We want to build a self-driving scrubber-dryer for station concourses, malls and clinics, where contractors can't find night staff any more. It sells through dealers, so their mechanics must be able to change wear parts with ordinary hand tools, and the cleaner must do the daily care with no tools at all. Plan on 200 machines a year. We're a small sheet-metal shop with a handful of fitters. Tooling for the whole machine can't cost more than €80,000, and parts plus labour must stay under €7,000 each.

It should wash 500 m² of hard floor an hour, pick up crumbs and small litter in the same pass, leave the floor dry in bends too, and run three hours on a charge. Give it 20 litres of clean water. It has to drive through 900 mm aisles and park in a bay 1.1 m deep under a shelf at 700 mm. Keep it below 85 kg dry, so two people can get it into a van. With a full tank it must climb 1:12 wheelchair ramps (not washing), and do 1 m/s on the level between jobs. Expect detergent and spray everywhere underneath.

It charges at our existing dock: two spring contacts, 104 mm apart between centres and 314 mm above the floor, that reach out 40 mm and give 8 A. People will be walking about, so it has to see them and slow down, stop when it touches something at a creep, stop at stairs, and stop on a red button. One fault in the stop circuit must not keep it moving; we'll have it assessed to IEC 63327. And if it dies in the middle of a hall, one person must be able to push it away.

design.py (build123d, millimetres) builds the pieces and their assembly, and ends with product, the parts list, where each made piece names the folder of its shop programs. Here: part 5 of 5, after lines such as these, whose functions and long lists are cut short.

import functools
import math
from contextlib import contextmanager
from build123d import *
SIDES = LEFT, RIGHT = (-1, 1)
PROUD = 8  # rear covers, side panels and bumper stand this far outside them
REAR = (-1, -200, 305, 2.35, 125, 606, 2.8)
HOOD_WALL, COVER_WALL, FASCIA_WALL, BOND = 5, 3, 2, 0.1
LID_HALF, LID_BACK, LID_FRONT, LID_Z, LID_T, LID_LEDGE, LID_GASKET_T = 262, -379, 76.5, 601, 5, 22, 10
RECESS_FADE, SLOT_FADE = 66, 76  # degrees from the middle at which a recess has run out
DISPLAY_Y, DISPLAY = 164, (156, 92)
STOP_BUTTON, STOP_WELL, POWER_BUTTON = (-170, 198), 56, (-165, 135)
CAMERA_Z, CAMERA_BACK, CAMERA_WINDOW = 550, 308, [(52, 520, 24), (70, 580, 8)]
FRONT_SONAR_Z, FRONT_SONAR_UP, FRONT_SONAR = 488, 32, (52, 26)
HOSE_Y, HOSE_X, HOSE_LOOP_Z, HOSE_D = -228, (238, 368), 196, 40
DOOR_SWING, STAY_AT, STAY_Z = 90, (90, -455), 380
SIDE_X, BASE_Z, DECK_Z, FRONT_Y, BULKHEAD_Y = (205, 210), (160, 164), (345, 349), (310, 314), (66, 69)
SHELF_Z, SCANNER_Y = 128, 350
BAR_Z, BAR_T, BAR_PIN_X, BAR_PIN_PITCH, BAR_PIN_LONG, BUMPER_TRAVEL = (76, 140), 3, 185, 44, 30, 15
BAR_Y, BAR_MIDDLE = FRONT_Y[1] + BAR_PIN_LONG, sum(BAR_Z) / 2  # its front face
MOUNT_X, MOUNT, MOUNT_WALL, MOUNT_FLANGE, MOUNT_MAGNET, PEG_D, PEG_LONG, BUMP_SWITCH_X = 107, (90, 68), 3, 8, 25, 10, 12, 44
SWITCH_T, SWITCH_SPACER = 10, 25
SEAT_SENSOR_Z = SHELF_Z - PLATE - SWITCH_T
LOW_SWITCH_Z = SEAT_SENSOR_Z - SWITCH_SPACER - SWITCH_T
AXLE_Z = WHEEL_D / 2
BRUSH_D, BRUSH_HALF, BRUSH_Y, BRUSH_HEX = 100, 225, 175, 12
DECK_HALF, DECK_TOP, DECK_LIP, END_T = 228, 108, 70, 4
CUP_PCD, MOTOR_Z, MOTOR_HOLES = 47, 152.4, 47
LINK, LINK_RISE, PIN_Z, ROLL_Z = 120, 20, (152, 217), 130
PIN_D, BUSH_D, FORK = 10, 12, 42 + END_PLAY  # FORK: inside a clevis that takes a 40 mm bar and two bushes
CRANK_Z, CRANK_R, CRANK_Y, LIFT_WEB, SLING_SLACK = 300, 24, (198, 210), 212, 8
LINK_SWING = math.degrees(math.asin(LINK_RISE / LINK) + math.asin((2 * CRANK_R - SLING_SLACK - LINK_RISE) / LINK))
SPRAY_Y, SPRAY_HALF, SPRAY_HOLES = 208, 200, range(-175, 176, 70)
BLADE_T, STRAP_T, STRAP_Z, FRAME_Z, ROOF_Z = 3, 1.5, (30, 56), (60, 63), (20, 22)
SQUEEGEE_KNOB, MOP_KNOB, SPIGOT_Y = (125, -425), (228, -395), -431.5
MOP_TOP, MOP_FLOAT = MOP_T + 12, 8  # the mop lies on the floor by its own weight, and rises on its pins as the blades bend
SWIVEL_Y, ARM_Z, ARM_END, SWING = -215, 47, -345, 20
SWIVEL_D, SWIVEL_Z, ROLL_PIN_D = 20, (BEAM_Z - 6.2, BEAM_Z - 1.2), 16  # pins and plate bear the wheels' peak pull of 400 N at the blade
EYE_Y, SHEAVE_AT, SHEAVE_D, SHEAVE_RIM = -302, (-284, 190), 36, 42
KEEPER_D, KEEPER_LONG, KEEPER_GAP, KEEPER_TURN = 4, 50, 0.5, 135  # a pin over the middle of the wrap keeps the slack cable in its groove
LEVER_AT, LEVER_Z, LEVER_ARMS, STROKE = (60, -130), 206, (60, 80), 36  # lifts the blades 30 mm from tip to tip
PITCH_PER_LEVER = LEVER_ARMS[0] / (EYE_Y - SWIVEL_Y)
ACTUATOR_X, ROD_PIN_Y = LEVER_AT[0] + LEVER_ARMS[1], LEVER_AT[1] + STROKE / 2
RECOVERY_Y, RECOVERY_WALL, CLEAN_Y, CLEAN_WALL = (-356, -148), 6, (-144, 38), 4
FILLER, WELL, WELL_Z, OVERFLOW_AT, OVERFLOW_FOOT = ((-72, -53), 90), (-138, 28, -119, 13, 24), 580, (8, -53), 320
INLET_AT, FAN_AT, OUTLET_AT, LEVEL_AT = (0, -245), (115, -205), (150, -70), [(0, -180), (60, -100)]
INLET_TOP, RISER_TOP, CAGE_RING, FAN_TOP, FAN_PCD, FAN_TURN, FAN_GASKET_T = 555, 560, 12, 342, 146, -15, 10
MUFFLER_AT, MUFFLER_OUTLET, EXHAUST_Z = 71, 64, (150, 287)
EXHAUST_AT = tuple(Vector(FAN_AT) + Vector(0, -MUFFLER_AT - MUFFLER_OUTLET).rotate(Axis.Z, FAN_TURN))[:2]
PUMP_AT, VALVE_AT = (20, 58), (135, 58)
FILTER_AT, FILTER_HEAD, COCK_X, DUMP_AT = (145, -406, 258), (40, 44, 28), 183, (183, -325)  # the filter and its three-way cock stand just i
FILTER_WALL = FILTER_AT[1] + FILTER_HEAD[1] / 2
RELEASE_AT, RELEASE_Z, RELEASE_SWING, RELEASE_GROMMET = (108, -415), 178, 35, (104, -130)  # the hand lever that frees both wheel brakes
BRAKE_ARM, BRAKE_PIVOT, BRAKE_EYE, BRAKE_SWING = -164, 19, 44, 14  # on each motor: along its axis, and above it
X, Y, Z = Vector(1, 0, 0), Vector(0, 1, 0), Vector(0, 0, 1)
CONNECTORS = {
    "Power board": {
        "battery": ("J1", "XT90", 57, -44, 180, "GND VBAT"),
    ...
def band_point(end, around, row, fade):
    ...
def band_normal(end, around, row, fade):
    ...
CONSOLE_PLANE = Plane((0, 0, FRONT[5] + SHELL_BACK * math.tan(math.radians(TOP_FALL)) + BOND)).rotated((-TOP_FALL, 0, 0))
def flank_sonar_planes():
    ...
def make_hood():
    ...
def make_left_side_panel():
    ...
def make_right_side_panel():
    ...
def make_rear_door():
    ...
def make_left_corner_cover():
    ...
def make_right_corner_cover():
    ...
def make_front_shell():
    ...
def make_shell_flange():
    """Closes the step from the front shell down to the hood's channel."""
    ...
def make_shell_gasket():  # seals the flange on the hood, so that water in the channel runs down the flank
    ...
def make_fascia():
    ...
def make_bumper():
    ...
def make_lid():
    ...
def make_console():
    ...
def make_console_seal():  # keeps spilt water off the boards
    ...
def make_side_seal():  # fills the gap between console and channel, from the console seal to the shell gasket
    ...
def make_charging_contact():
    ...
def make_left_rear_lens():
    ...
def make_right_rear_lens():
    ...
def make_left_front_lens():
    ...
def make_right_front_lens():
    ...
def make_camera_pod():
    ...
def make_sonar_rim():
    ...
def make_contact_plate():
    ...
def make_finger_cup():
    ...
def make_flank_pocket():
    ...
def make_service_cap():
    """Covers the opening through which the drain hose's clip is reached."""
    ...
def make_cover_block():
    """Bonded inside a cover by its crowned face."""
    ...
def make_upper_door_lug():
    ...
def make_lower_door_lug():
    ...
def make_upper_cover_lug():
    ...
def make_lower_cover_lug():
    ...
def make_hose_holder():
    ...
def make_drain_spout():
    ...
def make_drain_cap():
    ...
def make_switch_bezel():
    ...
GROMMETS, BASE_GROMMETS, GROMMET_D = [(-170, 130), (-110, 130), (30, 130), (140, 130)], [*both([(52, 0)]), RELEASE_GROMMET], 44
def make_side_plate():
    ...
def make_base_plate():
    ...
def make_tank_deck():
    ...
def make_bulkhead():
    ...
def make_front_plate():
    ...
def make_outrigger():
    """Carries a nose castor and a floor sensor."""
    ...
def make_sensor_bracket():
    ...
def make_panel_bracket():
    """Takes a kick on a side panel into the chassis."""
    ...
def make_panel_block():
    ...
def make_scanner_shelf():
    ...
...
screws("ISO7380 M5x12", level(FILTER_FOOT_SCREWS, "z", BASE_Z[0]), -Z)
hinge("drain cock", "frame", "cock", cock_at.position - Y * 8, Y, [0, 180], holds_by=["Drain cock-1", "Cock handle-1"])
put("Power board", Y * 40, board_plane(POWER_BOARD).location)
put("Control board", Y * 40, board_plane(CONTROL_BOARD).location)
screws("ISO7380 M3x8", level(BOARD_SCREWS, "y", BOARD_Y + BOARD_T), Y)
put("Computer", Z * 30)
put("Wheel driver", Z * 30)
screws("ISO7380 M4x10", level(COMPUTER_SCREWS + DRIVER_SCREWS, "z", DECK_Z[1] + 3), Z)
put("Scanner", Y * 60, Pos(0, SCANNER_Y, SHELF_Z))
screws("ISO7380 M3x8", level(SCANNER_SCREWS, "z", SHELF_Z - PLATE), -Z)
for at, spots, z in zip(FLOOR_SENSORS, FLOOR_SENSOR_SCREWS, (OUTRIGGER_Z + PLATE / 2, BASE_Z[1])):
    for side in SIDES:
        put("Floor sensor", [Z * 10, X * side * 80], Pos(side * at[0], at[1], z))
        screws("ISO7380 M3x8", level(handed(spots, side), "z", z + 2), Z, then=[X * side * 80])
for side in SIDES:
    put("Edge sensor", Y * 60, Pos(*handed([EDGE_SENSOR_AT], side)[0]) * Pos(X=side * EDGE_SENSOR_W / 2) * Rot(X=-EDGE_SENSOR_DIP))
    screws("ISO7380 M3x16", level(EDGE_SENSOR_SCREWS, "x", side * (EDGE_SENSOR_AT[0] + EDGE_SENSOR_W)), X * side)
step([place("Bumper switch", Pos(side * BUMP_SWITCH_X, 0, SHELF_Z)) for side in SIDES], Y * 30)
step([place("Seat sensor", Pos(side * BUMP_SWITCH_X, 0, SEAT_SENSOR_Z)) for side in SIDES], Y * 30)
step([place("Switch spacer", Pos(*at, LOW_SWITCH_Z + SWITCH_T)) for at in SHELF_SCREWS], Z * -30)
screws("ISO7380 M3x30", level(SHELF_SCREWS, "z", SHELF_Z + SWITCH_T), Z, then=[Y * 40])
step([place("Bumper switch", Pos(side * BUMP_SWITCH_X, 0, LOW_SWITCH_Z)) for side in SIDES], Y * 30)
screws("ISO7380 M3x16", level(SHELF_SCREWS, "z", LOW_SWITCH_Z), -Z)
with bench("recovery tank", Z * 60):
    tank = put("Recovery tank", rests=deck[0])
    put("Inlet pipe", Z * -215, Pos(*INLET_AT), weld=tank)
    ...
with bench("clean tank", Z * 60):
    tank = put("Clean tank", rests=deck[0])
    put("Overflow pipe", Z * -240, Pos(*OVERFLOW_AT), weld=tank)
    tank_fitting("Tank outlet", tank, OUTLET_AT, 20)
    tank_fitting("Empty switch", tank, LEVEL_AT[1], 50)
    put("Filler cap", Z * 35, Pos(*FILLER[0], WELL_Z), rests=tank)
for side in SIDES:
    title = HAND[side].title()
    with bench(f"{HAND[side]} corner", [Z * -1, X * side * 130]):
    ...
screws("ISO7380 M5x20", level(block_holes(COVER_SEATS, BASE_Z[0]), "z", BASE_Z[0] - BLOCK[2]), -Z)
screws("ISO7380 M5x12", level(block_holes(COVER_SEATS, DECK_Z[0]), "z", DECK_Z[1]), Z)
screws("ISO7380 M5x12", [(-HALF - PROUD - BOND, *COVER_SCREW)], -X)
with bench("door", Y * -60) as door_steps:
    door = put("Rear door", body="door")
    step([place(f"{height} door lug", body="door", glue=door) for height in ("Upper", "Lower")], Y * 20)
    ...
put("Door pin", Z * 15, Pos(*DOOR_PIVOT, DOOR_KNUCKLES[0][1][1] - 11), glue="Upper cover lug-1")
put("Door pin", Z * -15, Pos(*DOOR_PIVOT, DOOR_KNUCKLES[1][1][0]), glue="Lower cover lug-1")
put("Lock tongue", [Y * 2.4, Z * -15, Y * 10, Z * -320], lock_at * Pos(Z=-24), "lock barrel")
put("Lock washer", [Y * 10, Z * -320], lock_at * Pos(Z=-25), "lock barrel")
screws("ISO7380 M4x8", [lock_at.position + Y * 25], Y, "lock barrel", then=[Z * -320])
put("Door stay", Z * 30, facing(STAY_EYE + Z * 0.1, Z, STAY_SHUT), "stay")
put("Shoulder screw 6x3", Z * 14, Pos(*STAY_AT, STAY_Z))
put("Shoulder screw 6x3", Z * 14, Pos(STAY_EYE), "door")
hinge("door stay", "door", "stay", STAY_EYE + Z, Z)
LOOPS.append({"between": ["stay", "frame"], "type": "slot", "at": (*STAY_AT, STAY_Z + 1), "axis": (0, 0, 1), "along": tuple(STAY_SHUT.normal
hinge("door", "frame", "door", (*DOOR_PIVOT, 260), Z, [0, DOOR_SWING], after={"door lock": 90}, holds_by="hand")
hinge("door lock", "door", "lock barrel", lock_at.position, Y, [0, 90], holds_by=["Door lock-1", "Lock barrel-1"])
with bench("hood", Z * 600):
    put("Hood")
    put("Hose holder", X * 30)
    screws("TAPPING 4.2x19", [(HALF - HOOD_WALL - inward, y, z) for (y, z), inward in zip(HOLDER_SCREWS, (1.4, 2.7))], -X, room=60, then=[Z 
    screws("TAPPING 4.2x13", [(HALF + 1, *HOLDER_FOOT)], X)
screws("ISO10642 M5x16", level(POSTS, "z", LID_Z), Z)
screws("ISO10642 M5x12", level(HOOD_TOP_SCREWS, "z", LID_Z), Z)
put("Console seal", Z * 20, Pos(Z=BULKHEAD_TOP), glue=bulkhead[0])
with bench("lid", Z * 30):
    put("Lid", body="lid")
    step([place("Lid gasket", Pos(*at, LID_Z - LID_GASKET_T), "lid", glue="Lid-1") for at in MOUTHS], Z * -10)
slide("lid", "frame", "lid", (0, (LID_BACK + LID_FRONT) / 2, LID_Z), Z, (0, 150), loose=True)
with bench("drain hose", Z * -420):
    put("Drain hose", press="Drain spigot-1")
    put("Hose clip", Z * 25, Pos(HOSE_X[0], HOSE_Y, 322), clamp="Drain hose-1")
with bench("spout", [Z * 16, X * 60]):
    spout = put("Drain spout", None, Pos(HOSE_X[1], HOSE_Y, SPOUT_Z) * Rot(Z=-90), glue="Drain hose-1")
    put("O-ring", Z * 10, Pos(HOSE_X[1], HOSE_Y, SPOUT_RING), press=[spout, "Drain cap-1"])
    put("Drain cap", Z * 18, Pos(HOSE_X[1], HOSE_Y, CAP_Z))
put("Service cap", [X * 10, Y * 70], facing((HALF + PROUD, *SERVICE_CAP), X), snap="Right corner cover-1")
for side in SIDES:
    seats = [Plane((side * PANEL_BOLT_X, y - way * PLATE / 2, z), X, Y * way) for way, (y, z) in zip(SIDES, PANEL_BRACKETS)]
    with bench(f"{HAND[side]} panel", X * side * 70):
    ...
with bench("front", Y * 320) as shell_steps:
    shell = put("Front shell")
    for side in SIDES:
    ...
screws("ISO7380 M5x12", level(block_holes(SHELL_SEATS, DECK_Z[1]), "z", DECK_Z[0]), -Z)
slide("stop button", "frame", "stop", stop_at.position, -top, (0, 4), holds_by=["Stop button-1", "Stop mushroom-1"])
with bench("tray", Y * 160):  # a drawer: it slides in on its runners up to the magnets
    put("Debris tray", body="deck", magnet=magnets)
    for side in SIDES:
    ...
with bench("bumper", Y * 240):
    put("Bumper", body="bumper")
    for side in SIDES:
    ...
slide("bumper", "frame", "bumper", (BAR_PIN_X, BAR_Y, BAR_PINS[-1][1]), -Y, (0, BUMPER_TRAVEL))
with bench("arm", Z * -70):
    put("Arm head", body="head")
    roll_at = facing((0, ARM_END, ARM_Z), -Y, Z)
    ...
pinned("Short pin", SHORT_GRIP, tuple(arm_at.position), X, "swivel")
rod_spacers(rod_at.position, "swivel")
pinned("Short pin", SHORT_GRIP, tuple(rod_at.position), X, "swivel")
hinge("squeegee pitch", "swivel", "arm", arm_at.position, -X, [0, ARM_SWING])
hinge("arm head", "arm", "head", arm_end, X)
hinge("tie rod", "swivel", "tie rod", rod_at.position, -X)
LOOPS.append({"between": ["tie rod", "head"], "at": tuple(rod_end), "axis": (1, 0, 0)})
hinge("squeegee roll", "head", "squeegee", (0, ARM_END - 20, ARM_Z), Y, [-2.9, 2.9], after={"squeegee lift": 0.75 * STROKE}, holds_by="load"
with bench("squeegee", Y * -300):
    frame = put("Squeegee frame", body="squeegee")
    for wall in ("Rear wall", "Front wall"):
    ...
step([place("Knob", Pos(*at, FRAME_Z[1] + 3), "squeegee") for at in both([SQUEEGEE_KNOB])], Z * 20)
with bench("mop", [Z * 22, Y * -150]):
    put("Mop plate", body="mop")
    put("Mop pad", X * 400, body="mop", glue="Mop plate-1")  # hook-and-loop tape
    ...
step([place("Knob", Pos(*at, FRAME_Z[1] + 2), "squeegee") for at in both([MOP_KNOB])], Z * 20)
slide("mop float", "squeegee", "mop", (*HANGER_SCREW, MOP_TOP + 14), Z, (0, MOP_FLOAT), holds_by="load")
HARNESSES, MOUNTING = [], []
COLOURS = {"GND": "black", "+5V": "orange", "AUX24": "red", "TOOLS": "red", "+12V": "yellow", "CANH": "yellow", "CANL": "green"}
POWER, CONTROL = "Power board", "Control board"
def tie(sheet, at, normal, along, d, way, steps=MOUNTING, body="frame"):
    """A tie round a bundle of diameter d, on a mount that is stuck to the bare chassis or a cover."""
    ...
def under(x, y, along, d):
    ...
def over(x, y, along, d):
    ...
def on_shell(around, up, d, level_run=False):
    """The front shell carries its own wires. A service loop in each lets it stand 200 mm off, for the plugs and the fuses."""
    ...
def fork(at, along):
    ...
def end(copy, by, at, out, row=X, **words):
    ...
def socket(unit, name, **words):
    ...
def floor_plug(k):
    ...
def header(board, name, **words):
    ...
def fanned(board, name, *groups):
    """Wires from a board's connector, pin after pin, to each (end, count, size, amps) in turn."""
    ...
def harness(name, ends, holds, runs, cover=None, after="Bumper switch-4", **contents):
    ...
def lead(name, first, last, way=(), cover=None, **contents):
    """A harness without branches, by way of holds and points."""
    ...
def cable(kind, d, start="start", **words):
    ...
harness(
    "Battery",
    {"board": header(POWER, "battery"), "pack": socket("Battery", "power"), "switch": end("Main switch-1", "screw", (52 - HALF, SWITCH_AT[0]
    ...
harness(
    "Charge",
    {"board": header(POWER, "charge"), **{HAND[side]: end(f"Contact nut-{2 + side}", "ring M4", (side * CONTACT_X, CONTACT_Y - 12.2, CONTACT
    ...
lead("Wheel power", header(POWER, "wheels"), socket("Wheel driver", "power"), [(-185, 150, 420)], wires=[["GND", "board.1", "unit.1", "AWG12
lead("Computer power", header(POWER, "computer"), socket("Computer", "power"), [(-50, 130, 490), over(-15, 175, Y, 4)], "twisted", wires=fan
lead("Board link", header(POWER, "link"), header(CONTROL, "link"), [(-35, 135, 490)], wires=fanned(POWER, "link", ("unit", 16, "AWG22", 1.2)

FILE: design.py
harness(
    "Console",
    {"board": header(POWER, "console"), "stop": end("Stop button-1", "screw", (stop_at * Pos(Z=-42)).position, -top, pitch=5),
     "button": end("Power button-1", "JST XH 2", CONSOLE_PLANE.from_local_coords((*POWER_BUTTON, LID_T - 30)), -top)},
    {"fork": fork((-185, 185, 505), Z)},
    [["board", (-160, 185, 480), (-175, 250, 440), (-195, 200, 445), "fork"], ["fork", "stop"], ["fork", "button"]],
    "braid",
    wires=fanned(POWER, "console", ("stop", 4, "AWG22", 0.1), ("button", 2, "AWG22", 0.01)),
)

# Motors
MOTOR_CORES = [("U", "brown 1 mm2", 6), ("V", "black 1 mm2", 6), ("W", "grey 1 mm2", 6), ("BRAKE+", "red", 0.3), ("BRAKE-", "blue", 0.3),
               *((net, "white", 0.05) for net in ("SENSOR+", "SENSOR-", "HALL_A", "HALL_B", "HALL_C", "ENC_A", "ENC_B"))]
for k, (side, way) in enumerate(((LEFT, [(-134, 175, 445), (-118, 130, 347), (-75, 30, 270)]), (RIGHT, [(-100, 175, 445), (-102, 130, 347), (-50, 90, 285), (35, 15, 255)])), 1):
    x, y = BASE_GROMMETS[k - 1]
    cores = [[f"{HAND[side]} {net}", str(pin), str(pin), colour, amps] for pin, (net, colour, amps) in enumerate(MOTOR_CORES, 1)]
    lead(f"{HAND[side].title()} wheel motor", socket("Wheel driver", HAND[side], keyed="marked sleeve"), end(f"Wheel motor-{k}", "lead", (x, y, AXLE_Z + 26), Z), [*way, (x, y, 175)], cables=cable("3x1+9x0.14 screened motor cable", 8, cores=cores))
for name, motor, pins, amps, way in (
    ("brush", end("Brush motor-1", "lead", (-125, BRUSH_Y - 28.5, MOTOR_Z), -Y), "1234", 4.7, [(-140, 125, 410), (-158, 136, 347), (-140, 90, 240), (-125, 100, 180)]),
    ("fan", end("Fan-1", "lead", (FAN_AT[0], FAN_AT[1] + 42, FAN_TOP - 70), Y), "1245", 7.8, [(-60, 125, 430), (20, 128, 347), (70, 85, 310), under(100, 10, -Y, 6), under(105, -50, -Y, 6)]),
):
    nets = CONNECTORS[POWER][name][5].split()
    cores = [[nets[int(pin) - 1], pin, pin, colour, amps if "mm2" in colour else 0.01] for pin, colour in zip(pins, ("red 1 mm2", "white", "black 1 mm2", "yellow"))]
    lead(f"{name.title()} motor", header(POWER, name), motor, way, cables=cable("2x1+2x0.25 flex cable", 6, "board", cores=cores))
harness(
    "Tools",
    {"board": header(CONTROL, "tools"), "lift": end("Lift motor-1", "JST XH 5", (40, 246, CRANK_Z), X, Y), "actuator": end("Actuator-1", "lead", (ACTUATOR_X + 10, -270, 178), Y),
     "pump": end("Pump-1", "lead", (PUMP_AT[0], PUMP_AT[1], BASE_Z[1] + 49), Z), "valve": end("Valve-1", "lead", (*VALVE_AT, BASE_Z[1] + 72), Z)},
    {"fork": fork((135, 125, 325), -Z), "deck": under(110, 200, Y, 4), "side": tie(sides[1], (SIDE_X[0], 76, 290), -X, -Z, 5, Y * -600),
     **{name: tie(base[0], (185, y, BASE_Z[1]), Z, -Y, 4, Y * -600) for name, y in (("front", 10), ("middle", -90), ("rear", -190))}},
    [["board", (130, 115, 410), "fork"], ["fork", "deck", (85, 246, CRANK_Z), "lift"], ["fork", "side"], ["side", "valve"], ["side", (110, 85, 270), "pump"], ["side", "front", "middle", "rear", "actuator"]],
    "braid",
    wires=fanned(CONTROL, "tools", ("lift", 5, "AWG22", 0.9), ("actuator", 2, "AWG22", 0.7), ("pump", 2, "AWG22", 0.5), ("valve", 2, "AWG22", 0.2)),
)

# Data
SIGNAL = ("AWG24", 0.03)
lead("Driver bus", header(CONTROL, "driver"), socket("Wheel driver", "can"), [(-10, 140, 440), (-35, 205, 385)], "twisted", wires=fanned(CONTROL, "driver", ("unit", 4, *SIGNAL)))
lead("Computer bus", header(CONTROL, "computer"), socket("Computer", "can"), [over(75, 180, Y, 3)], "twisted", wires=fanned(CONTROL, "computer", ("unit", 3, *SIGNAL)))
USB = cable("USB cable", 4, amps=0.7)
lead("Display", socket("Computer", "display"), end("Display-1", "USB-C", CONSOLE_PLANE.from_local_coords((60, DISPLAY_Y, -14)), -top), [(150, 240, 430)], cables=USB)
lead("Camera", socket("Computer", "camera"), end("Camera-1", "USB-C", (0, CAMERA_BACK, CAMERA_Z), -Y), [(160, 275, 430), (50, 205, 510)], cables=USB)
lead("Scanner", socket("Computer", "scanner"), end("Scanner-1", "lead", (20, SCANNER_Y - 21, SHELF_Z + 40), Z), [(160, 325, 372), (168, 333, 340), tie(front[0], (70, FRONT_Y[1], 285), Y, -X, 4, Y * 80), tie(front[0], (20, FRONT_Y[1], 225), Y, -Z, 4, Y * 80)], cables=USB)

# Sensors and lamps
for k, side in enumerate(SIDES, 1):
    hand, down = HAND[side], [(22, 125, 347), (2, 130, 324), "crank", "spring", "deck"] if side == LEFT else [(148, 135, 347), "deck"]
    clear = {"crank": under(-30, 132, -X, 4), "spring": under(-66, 186, (Y - X).normalized(), 4)} if side == LEFT else {}  # between the crank and the relief spring
    edge_at, x = PLACES["Edge sensor"][k - 1], side * BUMP_SWITCH_X
    harness(
        f"{hand.title()} nose",
        {"board": header(CONTROL, f"{hand} nose"), "floor": floor_plug(k), "edge": end(f"Edge sensor-{k}", "lead", (edge_at * Pos(0, -15, 16)).position, edge_at.z_axis.direction),
         "seat": end(f"Seat sensor-{k}", "lead", (x, BAR_Y + 25, SEAT_SENSOR_Z + SWITCH_T / 2), Y),
         **{name: end(f"Bumper switch-{n}", "lead", (x, BAR_Y + 12, z + SWITCH_T), Z) for name, n, z in (("high", k, SHELF_Z), ("low", k + 2, LOW_SWITCH_Z))}},
        {**clear, "deck": under(side * 165, 230, Y, 4), "plate": tie(front[0], (side * 165, FRONT_Y[0], 245), -Y, -Z, 4, Z * -250),
         "leg": tie(sides[k - 1], (side * SIDE_X[1], 286, 205), X * side, -Z, 4, X * side * 100), "shelf": tie(front[0], (side * 42, FRONT_Y[1], 168), Y, X * -side, 3, Y * 80),
         "wing": tie(front[0], (side * 231, FRONT_Y[1], 138), Y, -Z, 3, Y * 80), "fork": fork((x, BAR_Y + 2, 158), Y)},
        [["board", *down, "plate"], ["plate", (side * 190, 245, 225), (side * 224, 255, 238), "leg", "floor"], ["leg", (side * 230, 308, 168), "wing", "edge"],
         ["plate", (side * 105, 292, 190), (side * 80, 324, 175), "shelf", "fork"], ["fork", "high"], ["fork", (x - side * 3, 381, 140), "seat"], ["fork", (x + side * 4, 381, 135), (x + side, 372, 106), "low"]],
        "braid",
        wires=[*fanned(CONTROL, f"{hand} nose", ("floor", 3, *SIGNAL), ("edge", 3, *SIGNAL), ("high", 1, *SIGNAL)),  # both switches and the seat sensor lie in series
               *([net, first, last, f"{SIGNAL[0]} {COLOURS.get(net, 'white')}", SIGNAL[1]] for net, first, last in ((f"{hand} high", "high.2", "seat.1"), (f"{hand} seat", "seat.2", "low.1"), ("GND", "board.8", "low.2")))],
    )
    sonars = {name: end(f"Flank sonar-{n}", "JST PH 3", seat.offset(-12).origin, -seat.z_dir, seat.x_dir) for name, n in (("lower", k + 2), ("upper", k)) for seat in [flank_sonar_planes()[n - 1]]}
    holds = {"deck": over(side * 250, 140, Y, 6), "high": on_shell(90 - side * 55, 22, 6), "low": on_shell(90 - side * 57, 9, 4), "fork": fork((side * 275, 262, 322), (-side * 0.5, -0.5, -0.7))}
    runs = [["board", "deck", (side * 205, 200, 480), (side * 235, 265, 520), "high", "low", "fork"], ["fork", "lamp"], ["fork", "lower"], ["high", "upper"]]
    if side == LEFT:
        holds.update({name: tie(bulkhead[0], (x, BULKHEAD_Y[1], z), Y, along, 5, Y * 320) for name, x, z, along in (("top", -40, 577, -X), ("corner", -205, 577, -X), ("edge", -245, 440, -Z))})
        runs[0][1:1] = ["top", "corner", "edge"]
    else:
        sonars["front"] = end("Front sonar-1", "JST PH 3", (0, 356, FRONT_SONAR_Z), -Y)
        holds["ahead"] = on_shell(62, 22, 3, True)
        runs.append(["high", "ahead", "front"])
    harness(f"{hand.title()} face", {"board": header(CONTROL, f"{hand} face"), "lamp": {"board": f"Blue lamp board-{k}", "ref": "J1"}, **sonars}, holds, runs, "braid",
            wires=fanned(CONTROL, f"{hand} face", ("lamp", 2, *SIGNAL), *((name, 3, *SIGNAL) for name in sonars)))


def on_door(around, z):
    row = (z, PROUD, 18.5)
    normal = band_normal(REAR, around, row, RECESS_FADE)
    return tie(door, band_point(REAR, around, row, RECESS_FADE) - normal * (COVER_WALL + 0.25), -normal, normal.cross(Z), 4, Y * 80, door_steps, "door")


harness(
    "Rear",
    {"board": header(CONTROL, "rear"), **{name: end(f"{name.title()} switch-1", "JST PH 2", (*at, DECK_Z[1] - 16), -Z, keyed="marked sleeve") for name, at in zip(("full", "empty"), LEVEL_AT)},
     **{f"{HAND[side]} lamp": {"board": f"Green lamp board-{k}", "ref": "J1"} for k, side in enumerate(SIDES, 1)},
     **{f"{HAND[side]} sonar": end(f"Rear sonar-{k}", "JST PH 3", (PLACES["Rear sonar"][k - 1] * Pos(Z=-24)).position, Y, keyed="marked sleeve") for k, side in enumerate(SIDES, 1)},
     "left floor": floor_plug(3), "right floor": floor_plug(4), "release": end("Release base-1", "JST PH 2", (RELEASE_AT[0] - 11, RELEASE_AT[1], RELEASE_Z + 8), -X, Y), "pack": socket("Battery", "can")},
    {"first": under(34, 60, -Y, 9), "tanks": under(34, -62, -Y, 9), "fan": under(34, -160, -Y, 8), "middle": under(34, -285, -Y, 8), "last": under(30, -400, -Y, 8),
     **{f"{HAND[side]} side": tie(wall, (side * SIDE_X[1], -330, 250), X * side, -Z, 3, Y * -200) for side, wall in zip(SIDES, sides)},
     "across": under(-50, -435, -X, 3), "left": under(-170, -425, -X, 3), "hinge": under(165, -420, X, 5), "door": on_door(69, 255), "ports": on_door(80, 260), "far": on_door(98, 265)},
    [["board", (38, 125, 347), "first", "tanks", "fan", "middle", "last"], ["tanks", (45, -115, 300), "empty"], ["tanks", (10, -150, 300), "full"], ["last", "across", "left", (-215, -410, 300), "left lamp"],
     ["last", "hinge"], ["hinge", (205, -405, 300), "right lamp"], ["hinge", (190, -445, 290), "door", "ports"], ["ports", (45, -445, 300), "right sonar"], ["ports", "far", (-85, -440, 300), "left sonar"],
     ["left", (-220, -375, 322), "left side", "left floor"], ["hinge", (220, -375, 322), "right side", "right floor"], ["last", (68, -420, 255), "release"], ["last", (15, -420, 285), "pack"]],
    "braid",
    wires=fanned(CONTROL, "rear", *((name, count, *SIGNAL) for name, count in (("empty", 2), ("full", 2), ("left lamp", 2), ("right lamp", 2), ("left sonar", 3), ("right sonar", 3),
                                                                          ("left floor", 3), ("right floor", 3), ("release", 2), ("pack", 2)))),
)

# Water
HOSE, PORT_Z = cable("PU hose", 6), BASE_Z[1] + 20
lead("Tank hose", end("Tank outlet-1", "fitting", (*OUTLET_AT, DECK_Z[1] - 22), -Z), end("Drain cock-1", "fitting", cock_at.position + Y * 28, Y),
     [(172, -125, 250), (183, -250, 256)], cables=cable("PU hose 12x9", 12))
lead("Feed hose", end("Water filter-1", "fitting", (FILTER_AT[0], FILTER_WALL, FILTER_AT[2]), Y), end("Pump-1", "fitting", (PUMP_AT[0] + 45, PUMP_AT[1], BASE_Z[1] + 54), Z),
     [(175, -300, 285), *(tie(sides[1], (SIDE_X[0], y, 318), -X, Y, 6, Y * -600) for y in (-215, -60)), (120, 35, 295)], cables=HOSE)
lead("Pump hose", end("Pump-1", "fitting", (PUMP_AT[0] + 60, PUMP_AT[1], PORT_Z), X, Y), end("Valve-1", "fitting", (VALVE_AT[0] - 18, VALVE_AT[1], PORT_Z), -X, Y), cables=HOSE)
lead("Spray hose", end("Valve-1", "fitting", (VALVE_AT[0], VALVE_AT[1] + 16, PORT_Z), Y), end("Bar elbow-1", "fitting", (SPRAY_HALF + 6, SPRAY_Y, DECK_TOP + 19), Z), [(165, 150, 230)], cables=HOSE)
ORDER[CHASSIS_DONE:CHASSIS_DONE] = MOUNTING


def copies(piece, shape):
    return [at * shape for at in PLACES[piece]]


def from_the_frame(joints, body="frame"):
    """The joints in the order of their tree."""
    return [j for joint in joints if joint["on"] == body for j in (joint, *from_the_frame(joints, joint["moves"]))]


if __name__ == "__main__":
    assembly = Compound(children=[
        *copies("Base plate", make_base_plate()),  # Base plate
        *copies("Castor beam", make_castor_beam()),  # Castor beam
        *copies("Sheave bracket", make_sheave_bracket()),  # Sheave bracket
        *copies("Rail", make_rail()),  # Rail
        *copies("Stop post", make_stop_post()),  # Stop post
        *copies("Side plate", make_side_plate()),  # Side plate
        *copies("Gusset", make_gusset()),  # Gusset
        *copies("Panel bracket", make_panel_bracket()),  # Panel bracket
        *copies("Tank deck", make_tank_deck()),  # Tank deck
        *copies("Stay post", make_stay_post()),  # Stay post
        *copies("Lift frame", make_lift_frame()),  # Lift frame
        *copies("Front plate", make_front_plate()),  # Front plate
        *copies("Scanner shelf", make_scanner_shelf()),  # Scanner shelf
        *copies("Outrigger", make_outrigger()),  # Outrigger
        *copies("Sensor bracket", make_sensor_bracket()),  # Sensor bracket
        *copies("Clinch nut M3", make_clinch_nut(3)),  # Clinch nut M3
        *copies("Bulkhead", make_bulkhead()),  # Bulkhead
        *copies("Clinch nut M6", make_clinch_nut(6)),  # Clinch nut M6
        *copies("Clinch nut M4", make_clinch_nut(4)),  # Clinch nut M4
        *copies("Clinch nut M5", make_clinch_nut(5)),  # Clinch nut M5
        *copies("Board standoff", make_ring(STANDOFF, 3, 10)),  # Board standoff
        *copies("Grommet", make_grommet()),  # Grommet
        *copies("Roll buffer", make_ring(10, 0, -4)),  # Roll buffer
        *copies("Hood post", make_hood_post()),  # Hood post
        *copies("Button screw M5x16", make_screw("ISO7380", 5, 16)),  # Button screw M5x16
        *copies("Pump", make_pump()),  # Pump
        *copies("Valve", make_valve()),  # Valve
        *copies("Button screw M4x10", make_screw("ISO7380", 4, 10)),  # Button screw M4x10
        *copies("Switch bezel", make_switch_bezel()),  # Switch bezel
        *copies("Main switch", make_main_switch()),  # Main switch
        *copies("Tapping screw 4.2x16", make_screw("TAPPING", 4.2, 16)),  # Tapping screw 4.2x16
        *copies("Panel post", make_panel_post()),  # Panel post
        *copies("Cover post", make_cover_post()),  # Cover post
        *copies("Battery pad", make_battery_pad()),  # Battery pad
        *copies("Shoulder screw 8x3", make_shoulder_screw(8, 3)),  # Shoulder screw 8x3
        *copies("Lock nut", make_nut(6, 10, 7)),  # Lock nut
        *copies("Battery strap", make_battery_strap()),  # Battery strap
        *copies("Battery", make_battery()),  # Battery
        *copies("Button screw M5x10", make_screw("ISO7380", 5, 10)),  # Button screw M5x10
        *copies("Wheel housing", make_wheel_housing()),  # Wheel housing
        *copies("Shaft seal", make_ring(37, 25, 7)),  # Shaft seal
        *copies("Axle", make_axle()),  # Axle
        *copies("Wheel bearing inner", make_ring(27, 20, 12)),  # Wheel bearing inner
        *copies("Wheel bearing outer", make_ring(42, 27.1, 12)),  # Wheel bearing outer
        *copies("Inner spacer", make_inner_spacer()),  # Inner spacer
        *copies("Outer spacer", make_outer_spacer()),  # Outer spacer
        *copies("Circlip", make_clip(19, 24, 1.2)),  # Circlip
        *copies("Bore circlip", make_clip(37, 44.5, 1.75)),  # Bore circlip
        *copies("Stub key", make_key(5, 16)),  # Stub key
        *copies("Wheel key", make_key(6, 22)),  # Wheel key
        *copies("Wheel motor", make_wheel_motor()),  # Wheel motor
        *copies("Wheel motor output", make_wheel_motor_output()),  # Wheel motor output
        *copies("Brake arm", make_brake_arm()),  # Brake arm
        *copies("Cap screw M6x25", make_screw("ISO4762", 6, 25)),  # Cap screw M6x25
        *copies("Drive wheel", make_drive_wheel()),  # Drive wheel
        *copies("Hub washer", make_ring(28, 9, 3)),  # Hub washer
        *copies("Button screw M8x16", make_screw("ISO7380", 8, 16)),  # Button screw M8x16
        *copies("Castor plate", make_castor_plate()),  # Castor plate
        *copies("Castor fork", make_castor_fork()),  # Castor fork
        *copies("Castor wheel", make_castor_wheel()),  # Castor wheel
        *copies("Button screw M6x12", make_screw("ISO7380", 6, 12)),  # Button screw M6x12
        *copies("Nose castor", make_nose_castor()),  # Nose castor
        *copies("Nose fork", make_nose_fork()),  # Nose fork
        *copies("Nose wheel", make_nose_wheel()),  # Nose wheel
        *copies("Bumper buffer", make_ring(20, 0, -12)),  # Bumper buffer
        *copies("Bumper bar", make_bumper_bar()),  # Bumper bar
        *copies("Bumper spring", make_bumper_spring()),  # Bumper spring
        *copies("Shoulder screw 8x30", make_shoulder_screw(8, 30)),  # Shoulder screw 8x30
        *copies("Lift motor", make_lift_motor()),  # Lift motor
        *copies("Lift motor shaft", make_lift_motor_shaft()),  # Lift motor shaft
        *copies("Button screw M5x12", make_screw("ISO7380", 5, 12)),  # Button screw M5x12
        *copies("Crank", make_crank()),  # Crank
        *copies("Set screw M5x10", make_screw("ISO4026", 5, 10)),  # Set screw M5x10
        *copies("Crank roller", make_crank_roller()),  # Crank roller
        *copies("Brush housing", make_brush_housing()),  # Brush housing
        *copies("Drive end plate", make_drive_end_plate()),  # Drive end plate
        *copies("Idle end plate", make_idle_end_plate()),  # Idle end plate
        *copies("Roll clevis", make_roll_clevis()),  # Roll clevis
        *copies("Tray runner", make_tray_runner()),  # Tray runner
        *copies("Tray stop", make_tray_stop()),  # Tray stop
        *copies("Spray bar", make_spray_bar()),  # Spray bar
        *copies("Bar plug", make_ring(8.2, 0, 10)),  # Bar plug
        *copies("Bar elbow", make_bar_elbow()),  # Bar elbow
        *copies("Tray magnet", make_ring(20, 0, 4)),  # Tray magnet
        *copies("Eye bolt", make_eye_bolt()),  # Eye bolt
        *copies("Lock nut M5", make_nut(5, 8, 6.2)),  # Lock nut M5
        *copies("Brush", make_brush()),  # Brush
        *copies("Brush hatch", make_brush_hatch()),  # Brush hatch
        *copies("Thumb screw", make_thumb_screw()),  # Thumb screw
        *copies("Drive stub", make_drive_stub()),  # Drive stub
        *copies("Bearing cup", make_bearing_cup()),  # Bearing cup
        *copies("Brush bearing inner", make_ring(17.1, 12, 8)),  # Brush bearing inner
        *copies("Brush bearing outer", make_ring(28, 17.2, 8)),  # Brush bearing outer
        *copies("Stub clip", make_clip(9, 18.5, 1.1)),  # Stub clip
        *copies("Button screw M4x8", make_screw("ISO7380", 4, 8)),  # Button screw M4x8
        *copies("Idle stub", make_idle_stub()),  # Idle stub
        *copies("Brush motor", make_brush_motor()),  # Brush motor
        *copies("Brush motor shaft", make_brush_motor_shaft()),  # Brush motor shaft
        *copies("Brush pulley", make_brush_pulley()),  # Brush pulley
        *copies("Set screw M4x5", make_screw("ISO4026", 4, 5)),  # Set screw M4x5
        *copies("Belt", make_belt()),  # Belt
        *copies("Motor pulley", make_motor_pulley()),  # Motor pulley
        *copies("Belt guard", make_belt_guard()),  # Belt guard
        *copies("Pivot block", make_pivot_block()),  # Pivot block
        *copies("Bush", make_bush(PIN_D)),  # Bush
        *copies("Upright", make_upright()),  # Upright
        *copies("Short pin", make_short_pin()),  # Short pin
        *copies("Pin clip", make_clip(8, 16, 1)),  # Pin clip
        *copies("Swing link", make_swing_link()),  # Swing link
        *copies("Long pin", make_long_pin()),  # Long pin
        *copies("Relief spring", make_relief_spring()),  # Relief spring
        *copies("Cap screw M6x10", make_screw("ISO4762", 6, 10)),  # Cap screw M6x10
        *copies("Swivel plate", make_swivel_plate()),  # Swivel plate
        *copies("Swivel yoke", make_swivel_yoke()),  # Swivel yoke
        *copies("Swivel pin", make_swivel_pin()),  # Swivel pin
        *copies("Swivel bush", make_bush(SWIVEL_D)),  # Swivel bush
        *copies("Centring guide", make_centring_guide()),  # Centring guide
        *copies("Sheave", make_sheave()),  # Sheave
        *copies("Cable keeper", make_ring(KEEPER_D, 2.6, KEEPER_LONG)),  # Cable keeper
        *copies("Lever post", make_lever_post()),  # Lever post
        *copies("Button screw M6x16", make_screw("ISO7380", 6, 16)),  # Button screw M6x16
        *copies("Lift lever", make_lift_lever()),  # Lift lever
        *copies("Shoulder screw 10x6", make_shoulder_screw(10, 6)),  # Shoulder screw 10x6
        *copies("Actuator", make_actuator()),  # Actuator
        *copies("Actuator rod", make_actuator_rod()),  # Actuator rod
        *copies("Rod pin", make_ring(6, 0, 20)),  # Rod pin
        *copies("Fan", make_fan()),  # Fan
        *copies("Fan impeller", make_fan_impeller()),  # Fan impeller
        *copies("Fan gasket", make_fan_gasket()),  # Fan gasket
        *copies("Muffler", make_muffler()),  # Muffler
        *copies("Hose clip", make_hose_clip()),  # Hose clip
        *copies("Sunk screw M4x12", make_screw("ISO10642", 4, 12)),  # Sunk screw M4x12
        *copies("Exhaust hose", make_ring(HOSE_D, 34, EXHAUST_Z[1] - EXHAUST_Z[0])),  # Exhaust hose
        *copies("Release base", make_release_base()),  # Release base
        *copies("Release lever", make_release_lever()),  # Release lever
        *copies("Filter bracket", make_filter_bracket()),  # Filter bracket
        *copies("Water filter", make_water_filter()),  # Water filter
        *copies("Drain cock", make_drain_cock()),  # Drain cock
        *copies("Cock handle", make_cock_handle()),  # Cock handle
        *copies("Power board", make_power_board()),  # Power board
        *copies("Control board", make_control_board()),  # Control board
        *copies("Button screw M3x8", make_screw("ISO7380", 3, 8)),  # Button screw M3x8
        *copies("Computer", make_computer()),  # Computer
        *copies("Wheel driver", make_wheel_driver()),  # Wheel driver
        *copies("Scanner", make_scanner()),  # Scanner
        *copies("Floor sensor", make_floor_sensor()),  # Floor sensor
        *copies("Edge sensor", make_edge_sensor()),  # Edge sensor
        *copies("Bumper switch", make_bumper_switch()),  # Bumper switch
        *copies("Seat sensor", make_seat_sensor()),  # Seat sensor

        *copies("Switch spacer", make_nut(3, 5.5, SWITCH_SPACER)),  # Switch spacer
        *copies("Button screw M3x30", make_screw("ISO7380", 3, 30)),  # Button screw M3x30
        *copies("Button screw M3x16", make_screw("ISO7380", 3, 16)),  # Button screw M3x16
        *copies("Recovery tank", make_recovery_tank()),  # Recovery tank
        *copies("Inlet pipe", make_inlet_pipe()),  # Inlet pipe
        *copies("Air riser", make_air_riser()),  # Air riser
        *copies("Drain spigot", make_drain_spigot()),  # Drain spigot
        *copies("Deep tank grommet", make_tank_grommet(RECOVERY_WALL)),  # Deep tank grommet
        *copies("Full switch", make_level_switch(180, RECOVERY_WALL)),  # Full switch
        *copies("Float cage", make_float_cage()),  # Float cage
        *copies("O-ring", make_o_ring()),  # O-ring
        *copies("Float ball", make_float_ball()),  # Float ball
        *copies("Cage pin", make_ring(4, 0, 60)),  # Cage pin
        *copies("Basket", make_basket()),  # Basket
        *copies("Clean tank", make_clean_tank()),  # Clean tank
        *copies("Overflow pipe", make_overflow_pipe()),  # Overflow pipe
        *copies("Tank grommet", make_tank_grommet(CLEAN_WALL)),  # Tank grommet
        *copies("Tank outlet", make_tank_outlet()),  # Tank outlet
        *copies("Empty switch", make_level_switch(45, CLEAN_WALL)),  # Empty switch
        *copies("Filler cap", make_filler_cap()),  # Filler cap
        *copies("Left corner cover", make_left_corner_cover()),  # Left corner cover
        *copies("Cover block", make_cover_block()),  # Cover block
        *copies("Block insert", make_ring(6, 5, -8)),  # Block insert
        *copies("Left rear lens", make_left_rear_lens()),  # Left rear lens
        *copies("Green lamp board", make_green_lamp_board()),  # Green lamp board
        *copies("Tapping screw 2.2x6.5", make_screw("TAPPING", 2.2, 6.5)),  # Tapping screw 2.2x6.5
        *copies("Finger cup", make_finger_cup()),  # Finger cup
        *copies("Right corner cover", make_right_corner_cover()),  # Right corner cover
        *copies("Right rear lens", make_right_rear_lens()),  # Right rear lens
        *copies("Upper cover lug", make_upper_cover_lug()),  # Upper cover lug
        *copies("Lower cover lug", make_lower_cover_lug()),  # Lower cover lug
        *copies("Button screw M5x20", make_screw("ISO7380", 5, 20)),  # Button screw M5x20
        *copies("Rear door", make_rear_door()),  # Rear door
        *copies("Upper door lug", make_upper_door_lug()),  # Upper door lug
        *copies("Lower door lug", make_lower_door_lug()),  # Lower door lug
        *copies("Rear sonar", make_rear_sonar()),  # Rear sonar
        *copies("Door lock", make_door_lock()),  # Door lock
        *copies("Lock barrel", make_lock_barrel()),  # Lock barrel
        *copies("Panel nut M22", make_nut(22, 27, 4)),  # Panel nut M22
        *copies("Door pin", make_ring(4, 0, 10)),  # Door pin
        *copies("Lock tongue", make_lock_tongue()),  # Lock tongue
        *copies("Lock washer", make_ring(12, 4.3, 1)),  # Lock washer
        *copies("Door stay", make_door_stay()),  # Door stay
        *copies("Shoulder screw 6x3", make_shoulder_screw(6, 3)),  # Shoulder screw 6x3
        *copies("Hood", make_hood()),  # Hood
        *copies("Hose holder", make_hose_holder()),  # Hose holder
        *copies("Tapping screw 4.2x19", make_screw("TAPPING", 4.2, 19)),  # Tapping screw 4.2x19
        *copies("Tapping screw 4.2x13", make_screw("TAPPING", 4.2, 13)),  # Tapping screw 4.2x13
        *copies("Sunk screw M5x16", make_screw("ISO10642", 5, 16)),  # Sunk screw M5x16
        *copies("Sunk screw M5x12", make_screw("ISO10642", 5, 12)),  # Sunk screw M5x12
        *copies("Console seal", make_console_seal()),  # Console seal
        *copies("Lid", make_lid()),  # Lid
        *copies("Lid gasket", make_lid_gasket()),  # Lid gasket
        *copies("Drain hose", make_drain_hose()),  # Drain hose
        *copies("Drain spout", make_drain_spout()),  # Drain spout
        *copies("Drain cap", make_drain_cap()),  # Drain cap
        *copies("Service cap", make_service_cap()),  # Service cap
        *copies("Left side panel", make_left_side_panel()),  # Left side panel
        *copies("Panel block", make_panel_block()),  # Panel block
        *copies("Right side panel", make_right_side_panel()),  # Right side panel
        *copies("Front shell", make_front_shell()),  # Front shell
        *copies("Shell flange", make_shell_flange()),  # Shell flange
        *copies("Shell gasket", make_shell_gasket()),  # Shell gasket
        *copies("Left front lens", make_left_front_lens()),  # Left front lens
        *copies("Blue lamp board", make_blue_lamp_board()),  # Blue lamp board
        *copies("Right front lens", make_right_front_lens()),  # Right front lens
        *copies("Flank pocket", make_flank_pocket()),  # Flank pocket
        *copies("Flank sonar", make_flank_sonar()),  # Flank sonar
        *copies("Fascia", make_fascia()),  # Fascia
        *copies("Front sonar", make_front_sonar()),  # Front sonar
        *copies("Sonar rim", make_sonar_rim()),  # Sonar rim
        *copies("Camera pod", make_camera_pod()),  # Camera pod
        *copies("Camera", make_camera()),  # Camera
        *copies("Contact plate", make_contact_plate()),  # Contact plate
        *copies("Charging contact", make_charging_contact()),  # Charging contact
        *copies("Contact stud", make_ring(4, 0, 20)),  # Contact stud
        *copies("Contact nut", make_nut(4, 7, 3.2)),  # Contact nut
        *copies("Console", make_console()),  # Console
        *copies("Side seal", make_side_seal()),  # Side seal
        *copies("Display", make_display()),  # Display
        *copies("Power button", make_power_button()),  # Power button
        *copies("Panel nut M16", make_nut(16, 19, 4)),  # Panel nut M16
        *copies("Stop plate", make_ring(55, 22.3, 1)),  # Stop plate
        *copies("Stop button", make_stop_button()),  # Stop button
        *copies("Stop mushroom", make_stop_mushroom()),  # Stop mushroom
        *copies("Debris tray", make_debris_tray()),  # Debris tray
        *copies("Tray end", make_tray_end()),  # Tray end
        *copies("Tray lip", make_tray_lip()),  # Tray lip
        *copies("Lip strap", make_lip_strap()),  # Lip strap
        *copies("Button screw M3x6", make_screw("ISO7380", 3, 6)),  # Button screw M3x6
        *copies("Bumper", make_bumper()),  # Bumper
        *copies("Bumper mount", make_bumper_mount()),  # Bumper mount
        *copies("Bumper magnet", make_ring(20, 0, 4)),  # Bumper magnet
        *copies("Seat magnet", make_ring(10, 0, 3)),  # Seat magnet
        *copies("Arm head", make_arm_head()),  # Arm head
        *copies("Roll block", make_roll_block()),  # Roll block
        *copies("Roll pin", make_roll_pin()),  # Roll pin
        *copies("Roll clip", make_clip(12, 23, 1.3)),  # Roll clip
        *copies("Carrier", make_carrier()),  # Carrier
        *copies("Support wheel", make_support_wheel()),  # Support wheel
        *copies("Shoulder screw 8x16", make_shoulder_screw(8, 16)),  # Shoulder screw 8x16
        *copies("Trailing arm", make_trailing_arm()),  # Trailing arm
        *copies("Tie rod", make_tie_rod()),  # Tie rod
        *copies("Rod spacer", make_ring(14, 10.2, 14)),  # Rod spacer
        *copies("Squeegee frame", make_squeegee_frame()),  # Squeegee frame
        *copies("Rear wall", make_rear_wall()),  # Rear wall
        *copies("Front wall", make_front_wall()),  # Front wall
        *copies("Chamber roof", make_chamber_roof()),  # Chamber roof
        *copies("Suction spigot", make_suction_spigot()),  # Suction spigot
        *copies("Roller boss", make_roller_boss()),  # Roller boss
        *copies("Weld stud", make_ring(8, 0, 20)),  # Weld stud
        *copies("Front blade", make_front_blade()),  # Front blade
        *copies("Front strap", make_front_strap()),  # Front strap
        *copies("Rear blade", make_rear_blade()),  # Rear blade
        *copies("Long strap", make_long_strap()),  # Long strap
        *copies("Toggle latch", make_toggle_latch()),  # Toggle latch
        *copies("Short strap", make_short_strap()),  # Short strap
        *copies("Set screw M6x40", make_screw("ISO4026", 6, 40)),  # Set screw M6x40
        *copies("Roller sleeve", make_ring(8, 6.1, 20)),  # Roller sleeve
        *copies("Guide roller", make_guide_roller()),  # Guide roller
        *copies("Roller washer", make_ring(12, 6.4, 1.6)),  # Roller washer
        *copies("Dome nut", make_dome_nut()),  # Dome nut
        *copies("Knob", make_knob()),  # Knob
        *copies("Mop plate", make_mop_plate()),  # Mop plate
        *copies("Mop pad", make_mop_pad()),  # Mop pad
        *copies("Mop hanger", make_mop_hanger()),  # Mop hanger
        *copies("Shoulder screw 8x20", make_shoulder_screw(8, 20)),  # Shoulder screw 8x20
        *copies("Mop bracket", make_mop_bracket()),  # Mop bracket
        *copies("Tie mount", make_tie_mount()),  # Tie mount
    ])
    product = {
        "name": "Uniring MAX floor scrubbing robot",
        "yearly": 200,
        "pieces": PIECES,
        "bodies": BODIES,
        "joins": JOINS,

        "joints": from_the_frame(JOINTS),
        "loops": LOOPS,
        "stops": [
            {"joint": "squeegee swing", "at": -SWING, "between": ["Swivel plate-1", "Cap screw M6x10-1"]},
            {"joint": "squeegee swing", "at": SWING, "between": ["Swivel plate-1", "Cap screw M6x10-2"]},
            {"joint": "door", "at": DOOR_SWING, "between": ["Door stay-1", "Shoulder screw 6x3-1"]},
            {"joint": "bumper", "at": 0, "between": ["Bumper bar-1", bar_pin]},
            {"joint": "bumper", "at": BUMPER_TRAVEL, "between": ["Bumper bar-1", "Bumper buffer-1"]},
            {"joint": "mop float", "at": 0, "between": [mop_pin, "Mop hanger-1"]},
            {"joint": "mop float", "at": MOP_FLOAT, "between": ["Mop plate-1", "Mop hanger-1"]},
        ],
        "springs": SPRINGS,
        "couples": [
            {"follows": "brush motor", "drive": "brush", "between": ["Motor pulley-1", "Brush pulley-1"], "belt": "Belt-1"},
            {"follows": "squeegee pitch", "drive": "lift lever", "ratio": PITCH_PER_LEVER, "cable": True},
            *({"follows": f"{hand} brake", "drive": "brake release", "ratio": BRAKE_SWING / RELEASE_SWING, "cable": True} for hand in HAND.values()),
            {"follows": "yoke", "drive": "deck lift", "ratio": LINK_SWING / 180, "cable": True},  # the mean over the crank's half turn, which first takes up the sling's slack
        ],
        "drives": [
            {"joint": "left wheel", "by": ["Wheel motor-1", "Wheel motor output-1"], "rated": 9, "peak": 20, "speed": 670, "brake": True},
            {"joint": "right wheel", "by": ["Wheel motor-2", "Wheel motor output-2"], "rated": 9, "peak": 20, "speed": 670, "brake": True},
            {"joint": "brush", "by": ["Brush motor-1", "Brush motor shaft-1"], "rated": 1.4, "peak": 3, "speed": 4500},
            {"joint": "deck lift", "by": ["Lift motor-1", "Lift motor shaft-1"], "rated": 10, "peak": 15, "speed": 48, "brake": True},
            {"joint": "squeegee lift", "by": ["Actuator-1", "Actuator rod-1"], "rated": 500, "peak": 600, "speed": 20, "brake": True},
            {"joint": "fan", "by": ["Fan-1", "Fan impeller-1"], "rated": 0.09, "peak": 0.15, "speed": 108000},
        ],
        "tools": [{"on": "Clean tank-1", "at": (0, sum(CLEAN_Y) / 2, 470), "payload_kg": 20}],  # the water, which passes from tank to tank
        "carries": [{"on": ["Clean tank-1", "Recovery tank-1"], "newtons": 200}],
        "rolls": {"along": [0, 1, 0], "wheels": [[f"{HAND[side]} {joint}", f"{piece}-{k}"] for joint, piece in (("wheel", "Drive wheel"), ("castor wheel", "Castor wheel")) for k, side in enumerate(SIDES, 1)]},
        # Rails
        #   VBAT    25.6 V 29 A with every load at its rating: battery, 40 A main switch, power board (harness Battery); charged at 8 A through a fuse and a diode (Charge).
        #           The control board senses the dock at the contacts, and reads charge, current and temperature from the battery by CAN (Rear)
        #   MOTORS  25.6 V 28 A: VBAT behind two relays in series, each on its own contact of the stop button (Console); the second contact also enables the wheel driver (Driver bus)
        #   WHEELS  20 A fuse: wheel driver (Wheel power), which feeds both motors, brakes and encoders (Left and Right wheel motor)
        #   BRUSH   7.5 A fuse, FAN 10 A fuse: motors with built-in drivers, a speed input and a tacho output (Brush motor, Fan motor)
        #   TOOLS   3 A fuse: the control board's bridges for deck and squeegee lift, and its switches for pump and valve (Board link, Tools)
        #   AUX24   3 A fuse from VBAT: relay coils, lamps and converters
        #   +12V    5 A from the power board: computer (Computer power), which feeds camera, scanner and display by USB; together they take 3 A
        #   +5V     1 A from the control board: sonars, floor and edge sensors; bumper, seat, float and brake release switches go to its inputs (nose, face and Rear harnesses)
        "harnesses": HARNESSES,
        "cables": [
            # the lift cable, 2 mm stainless: from the lever over the sheave to the arm's eye; its swaged ends are left out
            {"d": 2, "finish": STAINLESS, "through": [
                ["lever", tuple((lever_at * Pos(-LEVER_ARMS[0], -9, 2)).position), [0, -1, 0]],
                ["frame", [0, SHEAVE_AT[0], SHEAVE_AT[1] + SHEAVE_D / 2], [0, -1, 0]],
                ["frame", [0, EYE_Y, SHEAVE_AT[1]], [0, 0, -1]],
                ["arm", tuple((eye_at * Pos(Z=14)).position), [0, 0, -1]]]},
            # the deck's sling, 2 mm stainless with an eye at each end: from the crank's roller to the upper pin; its slack and its turning eyes are left out
            {"d": 2, "finish": STAINLESS, "through": [["crank", [0, BRUSH_Y, CRANK_Z - CRANK_R - 8], [0, 0, -1]], ["yoke", [0, BRUSH_Y, PIN_Z[1] + PIN_D / 2], [0, 0, -1]]]},
            # the suction hose, a corrugated stretch hose of 32 bore: from the squeegee's spigot to the recovery tank's inlet pipe; its push-on cuffs are left out
            {"d": 37, "finish": "black rubber", "through": [
                ["squeegee", [0, SPIGOT_Y, FRAME_Z[1] + 20], [0, 0, 1]],
                ["frame", [0, SPIGOT_Y, 170], [0, 0, 1]],
                ["frame", [0, -335, 255], [0, 1, 0]],
                ["frame", [*INLET_AT, 335], [0, 0, 1]]]},
            # the overflow's hose hangs from its pipe through the base plate; its push-on cuff is left out
            {"d": 20, "finish": "black rubber", "through": [["frame", [*OVERFLOW_AT, z], [0, 0, -1]] for z in (OVERFLOW_FOOT, BASE_Z[0] - 15)]},
            # the cock's drain hose, 12 x 9, ends under the base plate, ahead of the squeegee
            {"d": 12, "finish": "black rubber", "through": [
                ["frame", [COCK_X, FILTER_AT[1], FILTER_AT[2] - 26], [0, 0, -1]],
                ["frame", [COCK_X, (FILTER_AT[1] + DUMP_AT[1]) / 2, 195], [0, 1, -0.2]],
                ["frame", [*DUMP_AT, BASE_Z[0]], [0, 0, -1]],
                ["frame", [*DUMP_AT, BASE_Z[0] - 15], [0, 0, -1]]]},
            # the Bowden cables from the release lever to the arm of each wheel brake
            *({"d": 4, "finish": "black rubber", "through": [
                [f"{HAND[side]} brake", [side * (SIDE_X[0] + BRAKE_ARM), -4, AXLE_Z + BRAKE_EYE], [0, -1, 0]],
                ["frame", [side * (SIDE_X[0] + BRAKE_ARM), -38, AXLE_Z + BRAKE_EYE], [0, -1, 0]],
                ["frame", [40 + side * 28, -84, 138], [1, -0.65 - 0.35 * side, 0]],
                ["frame", [RELEASE_GROMMET[0] + side * 4, RELEASE_GROMMET[1], sum(BASE_Z) / 2], [0.3, -1, 0.8]],
                ["frame", [RELEASE_AT[0] + side * 4, -200, RELEASE_Z + 10], [0, -1, 0]],
                ["frame", [RELEASE_AT[0] + side * 2.5, RELEASE_AT[1] + 30, RELEASE_Z + 10], [0, -1, 0]],
                ["release", [RELEASE_AT[0] + side * 2, RELEASE_AT[1] + 6, RELEASE_Z + 10], [0, -1, 0]]]} for side in SIDES),
        ],
        "order": ORDER,
        "show": [
            {"light": True, "seconds": 0.3},
            {"move": {"roll": 500, "brush": 2160, "fan": 3600}, "seconds": 2, "steady": True},
            {"move": {"roll": 700, "brush": 3240, "fan": 5400, "squeegee swing": 12}, "seconds": 0.8},
            {"move": {"roll": 900, "brush": 4320, "fan": 7200, "squeegee swing": 0}, "seconds": 0.8},
            {"move": {"bumper": BUMPER_TRAVEL}, "seconds": 0.3},
            {"move": {"deck lift": 180, "squeegee lift": STROKE}, "seconds": 3.8},
            {"move": {"roll": 0, "bumper": 0}, "seconds": 1.5},
            {"move": {"lid": 120}, "seconds": 1},
        ],
        "spec": {
            "grams": 75000,
            # watts: with every load at its rating. Scrubbing takes 340 (wheels 45, brush 80, fan 160, water 10, electronics 45), so the 1280 Wh last 3 h with a fifth in reserve
            "size": [None, 965, 620], "volts": 25.6, "watts": 740, "run_hours": 3,
            "flows": [
                {"of": "air", "bar": 0.08, "in": [*INLET_AT, 320], "out": [*EXHAUST_AT, EXHAUST_Z[0] + 5]},
                {"of": "water", "bar": 0.5, "in": [SPRAY_HALF + 6, SPRAY_Y, DECK_TOP + 17], "out": [SPRAY_HOLES[0], SPRAY_Y, DECK_TOP + 0.5]},
            ],
        },
    }
